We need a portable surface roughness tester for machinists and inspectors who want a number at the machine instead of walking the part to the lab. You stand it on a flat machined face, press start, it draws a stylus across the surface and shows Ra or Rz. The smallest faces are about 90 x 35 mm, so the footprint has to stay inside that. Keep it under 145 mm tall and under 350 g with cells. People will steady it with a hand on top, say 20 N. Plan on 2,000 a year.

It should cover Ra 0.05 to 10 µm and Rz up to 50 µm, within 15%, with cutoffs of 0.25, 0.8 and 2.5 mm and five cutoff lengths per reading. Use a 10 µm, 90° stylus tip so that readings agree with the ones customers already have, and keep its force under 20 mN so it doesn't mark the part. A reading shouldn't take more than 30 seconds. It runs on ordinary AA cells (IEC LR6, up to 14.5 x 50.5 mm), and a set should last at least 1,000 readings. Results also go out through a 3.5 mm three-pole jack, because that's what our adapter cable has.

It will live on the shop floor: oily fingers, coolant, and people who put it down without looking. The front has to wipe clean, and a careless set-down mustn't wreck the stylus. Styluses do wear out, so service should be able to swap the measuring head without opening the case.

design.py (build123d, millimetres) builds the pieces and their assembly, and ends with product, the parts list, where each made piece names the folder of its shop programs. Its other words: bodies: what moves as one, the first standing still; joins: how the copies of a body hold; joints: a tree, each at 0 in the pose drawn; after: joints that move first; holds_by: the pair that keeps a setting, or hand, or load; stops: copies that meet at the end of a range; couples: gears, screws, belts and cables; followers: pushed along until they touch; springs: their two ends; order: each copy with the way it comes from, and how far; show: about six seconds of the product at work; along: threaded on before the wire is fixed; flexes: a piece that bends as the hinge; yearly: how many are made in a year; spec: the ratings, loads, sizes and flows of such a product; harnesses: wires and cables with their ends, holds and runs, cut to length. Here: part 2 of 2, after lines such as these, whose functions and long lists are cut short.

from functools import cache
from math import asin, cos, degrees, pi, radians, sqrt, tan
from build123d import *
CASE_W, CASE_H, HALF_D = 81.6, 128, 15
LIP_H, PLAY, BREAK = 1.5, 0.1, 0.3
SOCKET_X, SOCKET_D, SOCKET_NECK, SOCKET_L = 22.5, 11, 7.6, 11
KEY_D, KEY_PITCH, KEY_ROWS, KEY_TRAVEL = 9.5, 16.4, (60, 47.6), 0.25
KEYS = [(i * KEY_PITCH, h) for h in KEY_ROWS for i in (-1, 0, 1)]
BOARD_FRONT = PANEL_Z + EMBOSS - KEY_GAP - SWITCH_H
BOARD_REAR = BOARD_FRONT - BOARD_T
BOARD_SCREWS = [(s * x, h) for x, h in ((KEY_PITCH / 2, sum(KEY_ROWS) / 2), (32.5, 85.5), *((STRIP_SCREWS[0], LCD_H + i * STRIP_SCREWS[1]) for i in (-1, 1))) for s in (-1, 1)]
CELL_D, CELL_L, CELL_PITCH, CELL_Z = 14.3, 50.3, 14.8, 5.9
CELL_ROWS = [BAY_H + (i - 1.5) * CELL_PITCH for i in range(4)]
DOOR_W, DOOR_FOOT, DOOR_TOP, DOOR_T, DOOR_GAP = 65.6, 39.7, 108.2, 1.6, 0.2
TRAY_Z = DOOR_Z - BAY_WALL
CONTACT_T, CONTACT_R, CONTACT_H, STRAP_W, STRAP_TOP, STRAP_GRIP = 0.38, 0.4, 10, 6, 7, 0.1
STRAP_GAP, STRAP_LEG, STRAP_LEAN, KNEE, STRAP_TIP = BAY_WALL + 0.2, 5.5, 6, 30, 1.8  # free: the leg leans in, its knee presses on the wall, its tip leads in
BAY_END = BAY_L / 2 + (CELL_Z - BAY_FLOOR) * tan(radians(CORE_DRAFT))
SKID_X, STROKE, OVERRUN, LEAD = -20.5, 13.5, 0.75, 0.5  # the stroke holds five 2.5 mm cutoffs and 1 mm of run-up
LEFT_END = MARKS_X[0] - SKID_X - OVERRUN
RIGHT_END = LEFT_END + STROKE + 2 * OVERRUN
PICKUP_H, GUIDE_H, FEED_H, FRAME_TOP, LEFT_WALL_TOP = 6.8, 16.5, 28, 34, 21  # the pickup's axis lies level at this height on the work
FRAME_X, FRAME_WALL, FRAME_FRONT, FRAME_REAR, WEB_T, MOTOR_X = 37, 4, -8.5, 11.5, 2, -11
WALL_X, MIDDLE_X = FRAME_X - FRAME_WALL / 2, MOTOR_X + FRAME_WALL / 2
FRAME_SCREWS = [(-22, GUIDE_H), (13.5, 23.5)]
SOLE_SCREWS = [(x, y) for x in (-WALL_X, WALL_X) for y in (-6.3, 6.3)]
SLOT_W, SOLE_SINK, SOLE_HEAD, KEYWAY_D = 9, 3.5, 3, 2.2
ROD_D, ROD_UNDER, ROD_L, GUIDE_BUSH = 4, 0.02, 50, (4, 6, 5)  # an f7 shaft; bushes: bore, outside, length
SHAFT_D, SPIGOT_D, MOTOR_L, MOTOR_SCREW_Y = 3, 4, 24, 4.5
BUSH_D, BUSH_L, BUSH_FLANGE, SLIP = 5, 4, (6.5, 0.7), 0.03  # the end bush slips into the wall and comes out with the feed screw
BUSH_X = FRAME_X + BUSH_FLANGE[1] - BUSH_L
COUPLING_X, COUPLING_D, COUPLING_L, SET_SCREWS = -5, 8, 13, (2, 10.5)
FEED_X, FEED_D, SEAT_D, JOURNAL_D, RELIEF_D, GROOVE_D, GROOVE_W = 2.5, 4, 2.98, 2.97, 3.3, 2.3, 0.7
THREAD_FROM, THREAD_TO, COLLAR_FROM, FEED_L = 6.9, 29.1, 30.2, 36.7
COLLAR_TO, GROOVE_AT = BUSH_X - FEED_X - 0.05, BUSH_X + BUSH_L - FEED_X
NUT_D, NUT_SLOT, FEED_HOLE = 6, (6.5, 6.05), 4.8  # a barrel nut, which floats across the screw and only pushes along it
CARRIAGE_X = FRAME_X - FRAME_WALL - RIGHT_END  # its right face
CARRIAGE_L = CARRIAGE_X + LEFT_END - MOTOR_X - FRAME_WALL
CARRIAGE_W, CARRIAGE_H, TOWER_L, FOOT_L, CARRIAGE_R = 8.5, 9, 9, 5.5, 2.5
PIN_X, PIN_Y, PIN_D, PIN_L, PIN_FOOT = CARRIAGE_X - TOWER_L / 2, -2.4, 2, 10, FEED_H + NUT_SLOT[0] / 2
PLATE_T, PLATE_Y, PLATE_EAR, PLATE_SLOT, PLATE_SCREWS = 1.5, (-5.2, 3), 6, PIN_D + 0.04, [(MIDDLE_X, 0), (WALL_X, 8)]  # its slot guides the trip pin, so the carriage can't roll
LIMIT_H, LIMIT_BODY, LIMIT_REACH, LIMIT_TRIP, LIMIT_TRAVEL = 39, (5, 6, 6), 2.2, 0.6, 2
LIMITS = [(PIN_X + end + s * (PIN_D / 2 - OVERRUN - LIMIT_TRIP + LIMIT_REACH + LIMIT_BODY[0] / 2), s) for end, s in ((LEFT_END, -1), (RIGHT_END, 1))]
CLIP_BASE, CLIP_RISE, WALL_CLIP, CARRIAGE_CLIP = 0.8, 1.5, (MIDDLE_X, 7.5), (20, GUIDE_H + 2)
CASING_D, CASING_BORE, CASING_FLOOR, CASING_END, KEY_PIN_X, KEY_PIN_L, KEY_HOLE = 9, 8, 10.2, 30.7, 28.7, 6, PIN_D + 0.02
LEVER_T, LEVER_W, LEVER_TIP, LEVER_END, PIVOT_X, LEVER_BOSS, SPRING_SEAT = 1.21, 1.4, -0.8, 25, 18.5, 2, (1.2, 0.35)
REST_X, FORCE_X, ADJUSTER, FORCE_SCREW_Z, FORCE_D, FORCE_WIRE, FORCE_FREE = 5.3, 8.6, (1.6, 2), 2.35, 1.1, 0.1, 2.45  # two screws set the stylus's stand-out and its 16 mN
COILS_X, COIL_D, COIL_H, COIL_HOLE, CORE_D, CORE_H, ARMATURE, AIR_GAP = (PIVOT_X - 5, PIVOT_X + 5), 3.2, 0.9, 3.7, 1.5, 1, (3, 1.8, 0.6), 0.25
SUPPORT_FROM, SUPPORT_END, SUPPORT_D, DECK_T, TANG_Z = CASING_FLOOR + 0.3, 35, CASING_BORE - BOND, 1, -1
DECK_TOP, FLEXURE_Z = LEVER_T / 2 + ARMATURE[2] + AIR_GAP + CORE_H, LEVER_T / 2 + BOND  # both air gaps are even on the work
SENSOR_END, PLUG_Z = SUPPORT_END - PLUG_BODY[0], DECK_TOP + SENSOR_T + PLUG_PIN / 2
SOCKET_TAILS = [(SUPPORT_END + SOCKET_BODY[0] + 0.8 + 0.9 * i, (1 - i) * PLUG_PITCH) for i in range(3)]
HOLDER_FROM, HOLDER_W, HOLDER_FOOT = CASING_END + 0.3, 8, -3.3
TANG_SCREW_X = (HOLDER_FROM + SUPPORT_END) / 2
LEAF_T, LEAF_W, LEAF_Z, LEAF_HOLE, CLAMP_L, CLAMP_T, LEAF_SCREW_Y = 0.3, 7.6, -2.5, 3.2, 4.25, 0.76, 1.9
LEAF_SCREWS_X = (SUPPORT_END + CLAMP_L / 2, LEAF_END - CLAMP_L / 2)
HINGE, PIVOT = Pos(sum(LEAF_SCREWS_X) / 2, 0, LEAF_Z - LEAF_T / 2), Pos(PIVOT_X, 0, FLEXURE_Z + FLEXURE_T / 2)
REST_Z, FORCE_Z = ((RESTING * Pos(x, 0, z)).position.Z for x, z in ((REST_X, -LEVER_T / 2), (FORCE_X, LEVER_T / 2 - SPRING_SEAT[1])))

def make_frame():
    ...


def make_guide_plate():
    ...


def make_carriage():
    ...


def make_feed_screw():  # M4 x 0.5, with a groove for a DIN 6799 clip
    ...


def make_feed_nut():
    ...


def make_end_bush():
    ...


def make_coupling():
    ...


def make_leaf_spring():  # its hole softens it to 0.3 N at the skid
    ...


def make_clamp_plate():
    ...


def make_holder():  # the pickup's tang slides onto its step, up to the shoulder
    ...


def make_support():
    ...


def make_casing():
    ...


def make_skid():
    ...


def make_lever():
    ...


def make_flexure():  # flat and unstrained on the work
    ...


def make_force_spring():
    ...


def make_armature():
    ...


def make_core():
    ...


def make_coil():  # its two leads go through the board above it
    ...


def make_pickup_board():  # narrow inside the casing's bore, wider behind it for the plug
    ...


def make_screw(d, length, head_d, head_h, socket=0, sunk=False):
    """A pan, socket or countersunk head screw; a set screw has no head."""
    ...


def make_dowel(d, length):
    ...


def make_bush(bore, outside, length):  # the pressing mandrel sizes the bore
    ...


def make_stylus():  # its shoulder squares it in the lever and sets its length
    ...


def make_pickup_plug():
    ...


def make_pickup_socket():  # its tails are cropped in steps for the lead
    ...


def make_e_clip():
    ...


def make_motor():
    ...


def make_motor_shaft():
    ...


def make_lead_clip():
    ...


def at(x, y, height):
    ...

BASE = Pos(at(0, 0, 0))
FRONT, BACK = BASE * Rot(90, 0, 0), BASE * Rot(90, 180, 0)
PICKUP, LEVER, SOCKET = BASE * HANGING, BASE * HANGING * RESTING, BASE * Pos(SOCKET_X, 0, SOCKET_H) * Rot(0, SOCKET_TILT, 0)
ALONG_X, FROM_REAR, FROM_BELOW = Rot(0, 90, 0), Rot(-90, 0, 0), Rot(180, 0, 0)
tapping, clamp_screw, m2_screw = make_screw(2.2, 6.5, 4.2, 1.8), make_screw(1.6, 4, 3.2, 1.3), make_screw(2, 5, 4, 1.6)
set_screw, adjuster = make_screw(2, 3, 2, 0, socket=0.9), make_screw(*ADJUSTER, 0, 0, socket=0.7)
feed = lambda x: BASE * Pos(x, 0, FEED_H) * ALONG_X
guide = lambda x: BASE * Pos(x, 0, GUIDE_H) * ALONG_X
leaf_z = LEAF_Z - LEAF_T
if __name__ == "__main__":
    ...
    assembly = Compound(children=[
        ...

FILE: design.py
        *[BASE * Pos(x, y, (SOLE_SINK - SOLE_HEAD) / 2 - 0.1) * FROM_BELOW * make_screw(2, 5, SOLE_HEAD, 0.6, sunk=True) for x, y in SOLE_SCREWS],  # Sole screw
        BASE * make_frame(),  # Frame-1
        *[BASE * Pos(x, FRAME_FRONT + WEB_T, h) * FROM_REAR * tapping for x, h in FRAME_SCREWS],  # Frame screw
        feed(MOTOR_X) * make_motor(),  # Gear motor-1
        feed(MOTOR_X) * make_motor_shaft(),  # Motor shaft-1
        *[feed(MOTOR_X + FRAME_WALL) * Pos(0, y) * make_screw(1.6, 6, 3, 1.6, socket=1.5) for y in (-MOTOR_SCREW_Y, MOTOR_SCREW_Y)],  # Motor screw
        feed(COUPLING_X) * make_coupling(),  # Coupling-1
        *[feed(COUPLING_X + x) * Pos(0, seat + 3) * FROM_REAR * set_screw for x, seat in zip(SET_SCREWS, (SHAFT_D / 2 - 0.5, SEAT_D / 2))],  # Set screw
        feed(FEED_X) * make_feed_screw(),  # Feed screw-1
        feed(BUSH_X) * make_end_bush(),  # End bush-1
        BASE * Pos(WALL_X, 0, FEED_H + (BUSH_D - SLIP) / 2 + 3) * set_screw,  # Set screw-3
        feed(FEED_X + GROOVE_AT + 0.05) * make_e_clip(),  # E-clip-1
        guide(FRAME_X - ROD_L) * make_dowel(ROD_D - ROD_UNDER, ROD_L),  # Guide rod-1
        *[FRONT * Pos(x, GUIDE_H, (ROD_D - ROD_UNDER) / 2 + 6) * make_screw(2, 6, 2, 0, socket=0.9) for x in (MIDDLE_X, WALL_X)],  # Rod screw
        BASE * Pos(CARRIAGE_X, 0, GUIDE_H) * make_carriage(),  # Carriage-1
        *[guide(CARRIAGE_X - x) * make_bush(*GUIDE_BUSH) for x in (CARRIAGE_L, GUIDE_BUSH[2])],  # Guide bush
        feed(PIN_X) * make_feed_nut(),  # Feed nut-1
        BASE * Pos(PIN_X, PIN_Y, PIN_FOOT) * make_dowel(PIN_D, PIN_L),  # Trip pin-1
        BASE * Pos(0, 0, FRAME_TOP) * make_guide_plate(),  # Guide plate-1
        *[BASE * Pos(x, y, FRAME_TOP + PLATE_T) * m2_screw for x, y in PLATE_SCREWS],  # Plate screw
        BASE * Pos(*WALL_CLIP, FRAME_TOP) * make_lead_clip(),  # Lead clip-1
        BASE * Pos(CARRIAGE_CLIP[0], CARRIAGE_W / 2, CARRIAGE_CLIP[1]) * ALONG_X * FROM_REAR * make_lead_clip(),  # Lead clip-2
        PICKUP * Pos(sum(LEAF_SCREWS_X) / 2, 0, leaf_z) * make_leaf_spring(),  # Leaf spring-1
        *[PICKUP * Pos(x, 0, leaf_z - CLAMP_T) * make_clamp_plate() for x in LEAF_SCREWS_X],  # Clamp plate
        *[PICKUP * Pos(x, y, leaf_z - CLAMP_T) * FROM_BELOW * clamp_screw for x in LEAF_SCREWS_X for y in (-LEAF_SCREW_Y, LEAF_SCREW_Y)],  # Leaf screw
        PICKUP * make_holder(),  # Pickup holder-1
        PICKUP * Pos(SUPPORT_END, 0, PLUG_Z) * make_pickup_socket(),  # Pickup socket-1
        PICKUP * Pos(SUPPORT_END, 0, PLUG_Z) * make_pickup_plug(),  # Pickup plug-1
        PICKUP * Pos(TANG_SCREW_X, 0, HOLDER_FOOT) * FROM_BELOW * m2_screw,  # Pickup screw-1
        PICKUP * make_support(),  # Pickup support-1
        PICKUP * Pos(KEY_PIN_X, 0, -CASING_D / 2 - PLAY) * make_dowel(PIN_D, KEY_PIN_L),  # Casing pin-1
        PICKUP * make_casing(),  # Pickup casing-1
        PICKUP * make_skid(),  # Skid-1
        PICKUP * Pos(0, 0, DECK_TOP) * make_pickup_board(),  # Pickup board-1
        *[PICKUP * Pos(x, 0, DECK_TOP) * make_core() for x in COILS_X],  # Coil core
        *[PICKUP * Pos(x, 0, DECK_TOP) * make_coil() for x in COILS_X],  # Coil
        PICKUP * make_flexure(),  # Flexure-1
        LEVER * make_lever(),  # Stylus lever-1
        *[LEVER * Pos(x, 0, LEVER_T / 2) * make_armature() for x in COILS_X],  # Armature
        LEVER * make_stylus(),  # Stylus-1
        PICKUP * Pos(REST_X, 0, REST_Z - ADJUSTER[1]) * FROM_BELOW * adjuster,  # Rest screw-1
        PICKUP * Pos(FORCE_X, 0, FORCE_SCREW_Z + ADJUSTER[1]) * adjuster,  # Force screw-1
        PICKUP * Pos(FORCE_X, 0, FORCE_Z) * make_force_spring(),  # Force spring-1
    ])


def copies(name, count, first=1):
    return [f"{name}-{i}" for i in range(first, first + count)]


def made(name, material, finish, **more):
    return {name: {"folder": name.lower().replace(" ", "_"), "material": material, "finish": finish, **more}}


def bought(name, what, finish, material, grams, **more):
    return {name: {"bought": what, "finish": finish, "material": material, "grams": grams, **more}}


def thread(male, d, pitch, start, end):
    return {"male": male, "d": d, "pitch": pitch, "from": start, "to": end}


def put(names, way=None, travel=20, **more):
    return {"put": [names] if isinstance(names, str) else names, **({"from": way, "travel": travel} if way else {}), **more}


def on_pickup(x, y, z):
    return list((PICKUP * Pos(x, y, z)).position)


def plug(ref):
    return {"board": "Main board-1", "ref": ref}


def soldered(on, place, out, **more):
    return {"on": on, "by": "solder", "at": place, "out": out, **more}


def leads(start, end, size, amps, *nets):
    return [[net, f"{start}.{pin}", f"{end}.{pin}", f"{size} {colour}", amps] for pin, (net, colour) in enumerate(nets, 1)]


X, Y, Z, MX, MY, MZ = [1, 0, 0], [0, 1, 0], [0, 0, 1], [-1, 0, 0], [0, -1, 0], [0, 0, -1]
NOSEWARD, ABOVE, BELOW = [list(Vector(on_pickup(*way)) - PICKUP.position) for way in (MX, Z, MZ)]
LIFT, SWING = (-0.81, 2.73), 2.82  # degrees from hanging to sole and frame, and from the rest screw to the nose's bore
CASE_BLACK, TURN = "#303036 plastic", 360 / LEAD
MOTOR, KEY_SWITCH, LIMIT_SWITCH = "12 mm gear motor 6 V 0.4 W 200 rpm", "tactile switch 6 x 6 x 7.5, 1.6 N, 50 mA", "subminiature plunger limit switch 50 mA, 2 mm travel"
TERMINAL_X, CHANNEL_X = -BAY_END - STRAP_GAP - CONTACT_T, -33.5
SPRUNG = list(zip(copies("Cell spring", 4), ["End contact-1", *copies("Bridge contact", 3)]))
KEY_NAMES = ["calibrate key", "up key", "start key", "power key", "down key", "cutoff key"]

product = {
    "name": "Portable surface roughness tester",
    "yearly": 2000,
    "pieces": {
        **made("Front shell", "ABS", CASE_BLACK), **made("Rear shell", "ABS", CASE_BLACK), **made("Battery door", "ABS", CASE_BLACK),
        **made("Overlay", "PC", "#6e6b72 plastic", flexible=True), **made("Window", "PC", "clear"), **made("Display frame", "ABS", "white plastic"),
        **made("Main board", "FR4", "green plastic"), **made("Pickup board", "FR4", "green plastic"),
        **made("Bridge contact", "brass C260", "nickel", flexible=True), **made("End contact", "brass C260", "nickel", flexible=True),
        **made("Cell spring", "spring steel", "nickel"), **made("Sole", "stainless steel 304", "stainless steel"),
        **made("Frame", "aluminium 6063-T6", "aluminium"), **made("Carriage", "aluminium 6061-T6", "aluminium"), **made("Coupling", "brass C360", "brass"),
        **made("Feed screw", "stainless steel 303", "stainless steel", threads=[thread(True, FEED_D, LEAD, [0, 0, THREAD_FROM], [0, 0, THREAD_TO])]),
        **made("Feed nut", "brass C360", "brass", threads=[thread(False, FEED_D, LEAD, [0, 0, -NUT_D / 2], [0, 0, NUT_D / 2])]),
        **made("End bush", "phosphor bronze", "bronze"), **made("Guide plate", "acetal (POM)", "white plastic"), **made("Pickup holder", "aluminium 6061-T6", "aluminium"),
        **made("Leaf spring", "phosphor bronze", "bronze", flexible=True), **made("Clamp plate", "stainless steel 304", "stainless steel"),
        **made("Pickup support", "brass C360", "brass"), **made("Pickup casing", "stainless steel 303", "stainless steel"),
        **made("Skid", "stainless steel 440C", "stainless steel"), **made("Stylus lever", "aluminium 5052-H32", "aluminium"), **made("Force spring", "stainless steel 304", "stainless steel"),
        **made("Flexure", "phosphor bronze", "bronze", flexible=True),
        **made("Coil", "copper winding", "copper"),
        **made("Coil core", "ceramic ferrite MnZn", "dark grey"), **made("Armature", "ceramic ferrite MnZn", "dark grey"),
        **bought("Stylus", "diamond stylus, 10 um, 90 degrees, on a shouldered 0.5 shank", "stainless steel", "stainless steel 304", 0.01),
        **bought("Pickup plug", "3-way pin header, 1.27 pitch, gold plated", "black plastic", "PA6", 0.05), **bought("Pickup socket", "3-way socket strip, 1.27 pitch, gold plated", "black plastic", "PA6", 0.08),
        **bought("LCD", "segment LCD display 56 x 37, 4 x 15 segments", "#6398dc plastic", "glass", 10),
        **bought("Backlight", "blue LED backlight 56 x 32, 3 V 15 mA", "#6398dc plastic", "acrylic", 4),
        **bought("Contact strip", "conductive silicone LCD strip 56 x 1.6 x 4.25", "black rubber", "silicone", 0.5),
        **bought("Key switch", KEY_SWITCH, "black plastic", "PA6", 0.2), **bought("Key plunger", KEY_SWITCH, "black plastic", "PA6", 0.05),
        **bought("Limit switch", LIMIT_SWITCH, "black plastic", "PA6", 0.3), **bought("Limit plunger", LIMIT_SWITCH, "white plastic", "acetal (POM)", 0.02),
        **bought("Data socket", "3.5 mm three-pole panel jack socket", "black plastic", "PA6", 2),
        **bought("Lead clip", "self-adhesive nylon wire clip for 1.5 mm", "white plastic", "PA6", 0.05),
        **bought("Gear motor", MOTOR, "steel", "steel", 9, threads=[thread(False, 1.6, 0.35, [0, y, 0], [0, y, -2.7]) for y in (-MOTOR_SCREW_Y, MOTOR_SCREW_Y)]),
        **bought("Motor shaft", MOTOR, "steel", "steel", 0.6),
        **bought("Guide bush", "oil-filled sintered bronze bush 4 x 6 x 5", "bronze", "sintered bronze", 0.5),
        **bought("Guide rod", f"hardened and ground shaft {ROD_D} f7 x {ROD_L}", "steel", "steel", 4.9),
        **bought("Sole screw", "JCIS 10-70 countersunk precision screw M2x5", "stainless steel", "stainless steel 304", 0.1, threads=[thread(True, 2, 0.4, [0, 0, -0.6], [0, 0, -5])]),
        **{name: {"bought": "TAPPING 2.2x6.5"} for name in ("Board screw", "Frame screw", "Upper case screw")},
        "Lower case screw": {"bought": "ISO7045 M2x6"}, "Leaf screw": {"bought": "ISO7045 M1.6x4"}, "Motor screw": {"bought": "ISO4762 M1.6x6"},
        "Set screw": {"bought": "ISO4026 M2x3"}, "E-clip": {"bought": "DIN6799 2.3"}, "Cell": {"bought": "CELL AA"},
        "Rod screw": {"bought": "ISO4026 M2x6"}, "Trip pin": {"bought": f"ISO2338 {PIN_D}x{PIN_L}"}, "Casing pin": {"bought": f"ISO2338 {PIN_D}x{KEY_PIN_L}"},
        **{name: {"bought": "ISO7045 M2x5"} for name in ("Plate screw", "Pickup screw")}, **{name: {"bought": "ISO4026 M1.6x2"} for name in ("Rest screw", "Force screw")},
    },
    "bodies": {
        "case": ["Front shell-1"],
        "screw": ["Feed screw-1", "Coupling-1", "Motor shaft-1", "E-clip-1", *copies("Set screw", 2)],
        "carriage": ["Carriage-1", "Feed nut-1", "Trip pin-1", "Lead clip-2", *copies("Guide bush", 2), "Leaf spring-1", "Clamp plate-2", *copies("Leaf screw", 2, 3)],
        "pickup": ["Pickup support-1", "Pickup casing-1", "Skid-1", "Pickup board-1", *copies("Coil", 2), *copies("Coil core", 2), "Flexure-1", "Clamp plate-1", *copies("Leaf screw", 2),
                   "Pickup holder-1", "Pickup socket-1", "Pickup plug-1", "Pickup screw-1", "Casing pin-1", "Rest screw-1", "Force screw-1", "Force spring-1"],
        "lever": ["Stylus lever-1", "Stylus-1", *copies("Armature", 2)],
        **{name: [copy] for name, copy in zip(KEY_NAMES + ["left limit", "right limit"], copies("Key plunger", 6) + copies("Limit plunger", 2))},
    },
    "joins": [
        ["Overlay-1", "Front shell-1", "glue"], ["Window-1", "Overlay-1", "glue"], ["Battery door-1", "Rear shell-1", "snap"],
        *[[c, "Main board-1", "solder"] for c in copies("Key switch", 6) + copies("Limit switch", 2) + ["Backlight-1"]],
        *[[c, "Rear shell-1", "clamp"] for c in copies("Bridge contact", 3) + copies("End contact", 2)],
        *[[s, c, "solder"] for s, c in SPRUNG],
        ["E-clip-1", "Feed screw-1", "snap"],
        *[[c, "Coupling-1", "glue"] for c in copies("Set screw", 2)], *[[c, "Gear motor-1", "glue"] for c in copies("Motor screw", 2)],  # thread lock
        *[[c, "Pickup casing-1", "glue"] for c in ("Rest screw-1", "Force screw-1")],  # locking lacquer, once they are set
        ["Lead clip-1", "Frame-1", "glue"], ["Lead clip-2", "Carriage-1", "glue"],
        *[[c, "Carriage-1", "press"] for c in copies("Guide bush", 2) + ["Trip pin-1"]],
        *[[c, "Pickup support-1", "glue"] for c in ("Pickup casing-1", "Casing pin-1", "Pickup board-1", "Flexure-1")], ["Skid-1", "Pickup casing-1", "glue"],
        ["Pickup plug-1", "Pickup board-1", "solder"], ["Pickup socket-1", "Pickup holder-1", "glue"],
        *[[c, "Pickup board-1", "solder"] for c in copies("Coil", 2)], *[[c, "Pickup board-1", "glue"] for c in copies("Coil core", 2)],
        *[[*pair, "glue"] for pair in zip(copies("Coil", 2), copies("Coil core", 2))],
        *[[c, "Stylus lever-1", "glue"] for c in copies("Armature", 2) + ["Stylus-1", "Flexure-1"]],
    ],
    "joints": [
        {"name": "feed", "type": "hinge", "on": "case", "moves": "screw", "at": at(FRAME_X - 2, 0, FEED_H), "axis": MX, "range": [LEFT_END * TURN, RIGHT_END * TURN]},
        {"name": "traverse", "type": "slide", "on": "case", "moves": "carriage", "at": at(CARRIAGE_X - CARRIAGE_L / 2, 0, GUIDE_H), "axis": X, "range": [LEFT_END, RIGHT_END]},
        {"name": "skid lift", "type": "hinge", "on": "carriage", "moves": "pickup", "at": on_pickup(*HINGE.position), "axis": Y,
         "range": list(LIFT), "flexes": "Leaf spring-1", "holds_by": "load"},  # the leaf bends over its free span
        {"name": "stylus", "type": "hinge", "on": "pickup", "moves": "lever", "at": on_pickup(*PIVOT.position), "axis": Y,
         "range": [0, SWING], "flexes": "Flexure-1", "holds_by": "load"},
        # The finger first bends the overlay across the gap to the plunger
        *[{"name": name, "type": "slide", "on": "case", "moves": name, "at": at(x, -BOARD_FRONT - 3, h), "axis": Y, "range": [0, KEY_TRAVEL]} for name, (x, h) in zip(KEY_NAMES, KEYS)],
        *[{"name": name, "type": "slide", "on": "case", "moves": name, "at": at(x, LIMIT_BODY[2] / 2 - BOARD_REAR, LIMIT_H), "axis": [side, 0, 0], "range": [0, LIMIT_TRAVEL]}
          for name, (x, side) in zip(("left limit", "right limit"), LIMITS)],
    ],
    "couples": [{"follows": "traverse", "drive": "feed", "ratio": 1 / TURN, "between": ["Feed nut-1", "Feed screw-1"]}],
    "followers": [{"joint": name, "between": [copy, "Trip pin-1"], "toward": -1} for name, copy in zip(("left limit", "right limit"), copies("Limit plunger", 2))],
    "stops": [*[{"joint": "traverse", "at": end, "between": ["Carriage-1", "Frame-1"]} for end in (LEFT_END, RIGHT_END)],
              {"joint": "skid lift", "at": LIFT[0], "between": ["Pickup casing-1", "Sole-1"]}, {"joint": "skid lift", "at": LIFT[1], "between": ["Pickup casing-1", "Frame-1"]},
              {"joint": "stylus", "at": 0, "between": ["Stylus lever-1", "Rest screw-1"]}, {"joint": "stylus", "at": SWING, "between": ["Stylus lever-1", "Pickup casing-1"]}],
    "springs": [{"copy": "Force spring-1", "from": ["pickup", on_pickup(FORCE_X, 0, FORCE_SCREW_Z)], "to": ["lever", on_pickup(FORCE_X, 0, FORCE_Z)]}],
    "harnesses": [
        {"name": "Motor lead", "after": "Frame screw-1",
         "ends": {"plug": plug("J2"), "motor": soldered("Gear motor-1", at(MOTOR_X - MOTOR_L - 0.75, 0, FEED_H + 0.75), Z, row=Y, pitch=7)},
         "runs": [["plug", 26, "motor"]], "wires": leads("plug", "motor", "AWG28", 0.1, ("MOTOR_A", "red"), ("MOTOR_B", "black"))},
        {"name": "Pickup lead", "after": "Frame screw-1",
         "ends": {"plug": plug("J3"),
                  "pickup": soldered("Pickup socket-1", on_pickup(*SOCKET_TAILS[1], PLUG_Z), Y, pins={str(i): on_pickup(*tail, PLUG_Z) for i, tail in enumerate(SOCKET_TAILS, 1)})},
         "holds": {"wall": {"by": "Lead clip-1", "at": at(*WALL_CLIP, FRAME_TOP + CLIP_RISE), "along": X},
                   "carriage": {"by": "Lead clip-2", "at": at(CARRIAGE_CLIP[0], CARRIAGE_W / 2 + CLIP_RISE, CARRIAGE_CLIP[1]), "along": MZ}},
         "runs": [["plug", 20, "wall", 41, "carriage", 12, "pickup"]], "wires": leads("plug", "pickup", "AWG32 silicone", 0.01, ("COIL_A", "yellow"), ("TAP", "white"), ("COIL_B", "blue"))},
        {"name": "Data lead", "after": "Data socket-1",
         "ends": {"plug": plug("J4"), "socket": soldered("Data socket-1", list((SOCKET * Pos(-SOCKET_NECK / 2 - 1.5, 0, -SOCKET_L)).position), MX, row=Y, pitch=2.5)},
         "runs": [["plug", 28, "socket"]], "wires": leads("plug", "socket", "AWG28", 0.01, ("DATA_OUT", "green"), ("DATA_IN", "white"), ("GND", "black"))},
        # Soldered and glued in the rear shell, and plugged in just before that closes
        {"name": "Cell lead", "after": "Data socket-1",
         "ends": {"plug": plug("J1"), "plus": soldered("End contact-2", at(TERMINAL_X, CELL_Z, CELL_ROWS[3]), MX), "minus": soldered("End contact-1", at(TERMINAL_X, CELL_Z, CELL_ROWS[0]), MX)},
         "holds": {"dab": {"by": "glue", "on": "Rear shell-1", "at": at(CHANNEL_X, TRAY_Z - 1, DOOR_TOP - 2), "along": MZ}},
         "runs": [["plug", 60, at(-8, 8, 123), at(-24, 8, 123), "dab", 18, "plus"], ["dab", 62, at(CHANNEL_X - 1.5, 9.5, 90), at(CHANNEL_X - 1.5, 7, 60), "minus"]],
         "wires": [["VBAT", "plug.1", "plus.1", "AWG26 red", 0.15], ["GND", "plug.2", "minus.1", "AWG26 black", 0.15]]},
    ],
    "order": [
        {"group": "lever", "steps": [put("Stylus lever-1"), put([*copies("Armature", 2), "Flexure-1"], ABOVE, 5)]},  # in a nest that takes the lever by its stylus hole and the flexure by its frame
        {"group": "coils", "steps": [put("Pickup board-1"), put(copies("Coil core", 2), BELOW, 5), put(copies("Coil", 2), BELOW, 5), put("Pickup plug-1", ABOVE, 5)]},
        {"group": "pickup", "steps": [put("Pickup support-1"), put("@coils", ABOVE, 10), put("@lever", BELOW, 10), put("Pickup casing-1", NOSEWARD, 40), put(["Casing pin-1", "Rest screw-1"], BELOW, 10),
                                      put("Stylus-1", BELOW, 10), put("Skid-1", BELOW, 10), put("Force spring-1", ABOVE, 10), put("Force screw-1", ABOVE, 10)]},
        {"group": "holder", "steps": [put("Pickup holder-1"), put("Pickup socket-1", ABOVE, 5), put("Leaf spring-1", BELOW, 10), put("Clamp plate-1", BELOW, 10), put(copies("Leaf screw", 2), BELOW, 10)]},
        {"group": "carriage", "steps": [put("Carriage-1"), put("Guide bush-1", MX, 10), put("Guide bush-2", X, 10), put("Trip pin-1", Z, 10), put("Feed nut-1", Y, 10)]},
        {"group": "screw", "steps": [put("Feed screw-1"), put("End bush-1", X, 10), put("E-clip-1", Y)]},
        {"group": "drive", "steps": [
            put("Frame-1"), put(["Gear motor-1", "Motor shaft-1"], MX, 40), put(copies("Motor screw", 2), path=[[10, 0, 0], [0, 0, 20]]), put("Coupling-1", path=[[8, 0, 0], [0, 30, 0]]),
            put("@carriage", path=[[0, 30, 0]]), put("Guide rod-1", X, 55), put(copies("Rod screw", 2), MY),
            put("@screw", X, 40), put("Set screw-3", Z), put(copies("Set screw", 2), Y), put("Guide plate-1", Z), put(copies("Plate screw", 2), Z),  # the feed screw is wound through its nut
            put("@holder", BELOW), put("Clamp plate-2", BELOW), put(copies("Leaf screw", 2, 3), BELOW), put(copies("Lead clip", 2), Y)]},
        {"group": "board", "steps": [put("Main board-1"), put([*copies("Key switch", 6), *copies("Key plunger", 6), "Backlight-1"], MY), put(copies("Limit switch", 2) + copies("Limit plunger", 2), Y)]},
        put("Front shell-1"), put("Window-1", MY), put("Overlay-1", MY), put("Display frame-1", Y), put("LCD-1", Y), put(copies("Contact strip", 2), Y),
        put("@board", Y, 30), put(copies("Board screw", len(BOARD_SCREWS)), Y), put("@drive", Y, 40), put(copies("Frame screw", 2), Y, 30), put("Data socket-1", Y),
        *[{"group": f"contact {i}", "steps": [put(c), put(s, X if i % 2 else MX)]} for i, (s, c) in enumerate(SPRUNG, 1)],
        {"group": "rear", "steps": [put("Rear shell-1"), *[put(c, Y) for c in ("@contact 1", "@contact 2", "@contact 3", "@contact 4", "End contact-2")]]},
        put("@rear", Y, 30), put(copies("Upper case screw", 2) + copies("Lower case screw", 2), Y, 30), put(copies("Cell", 4), Y),
        put("@pickup", path=[[7.5 * v for v in NOSEWARD], [0, 0, -20]]), put("Pickup screw-1", BELOW), put("Sole-1", MZ), put(copies("Sole screw", 4), MZ),  # the pickup plugs into the closed case
        put("Battery door-1", Y, turn={"at": at(0, HALF_D, DOOR_FOOT), "axis": MX, "angle": 27}),
    ],
    "show": [{"light": True, "seconds": 0.5}, {"move": {"start key": KEY_TRAVEL}, "seconds": 0.3}, {"move": {"start key": 0}, "seconds": 0.3},
             {"move": {"feed": (LEFT_END + OVERRUN) * TURN}, "seconds": 3, "steady": True}, {"move": {"feed": 0}, "seconds": 2, "steady": True}],
    "spec": {"size": [82, 30, 128], "grams": 280, "volts": 6, "watts": 0.5, "run_hours": 40,
             "mates": [["Data socket-1", "3.5 mm jack"], ["Rear shell-1", "AA cell"]],
             "loads": [{"on": "Front shell-1", "newtons": 20, "way": MZ, "at": at(0, -HALF_D / 2, CASE_H)}],
             "work": [{"drive": "feed", "by": "motor", "out": "traverse", "travel": STROKE, "newtons": 1, "rated": 30}]},
}
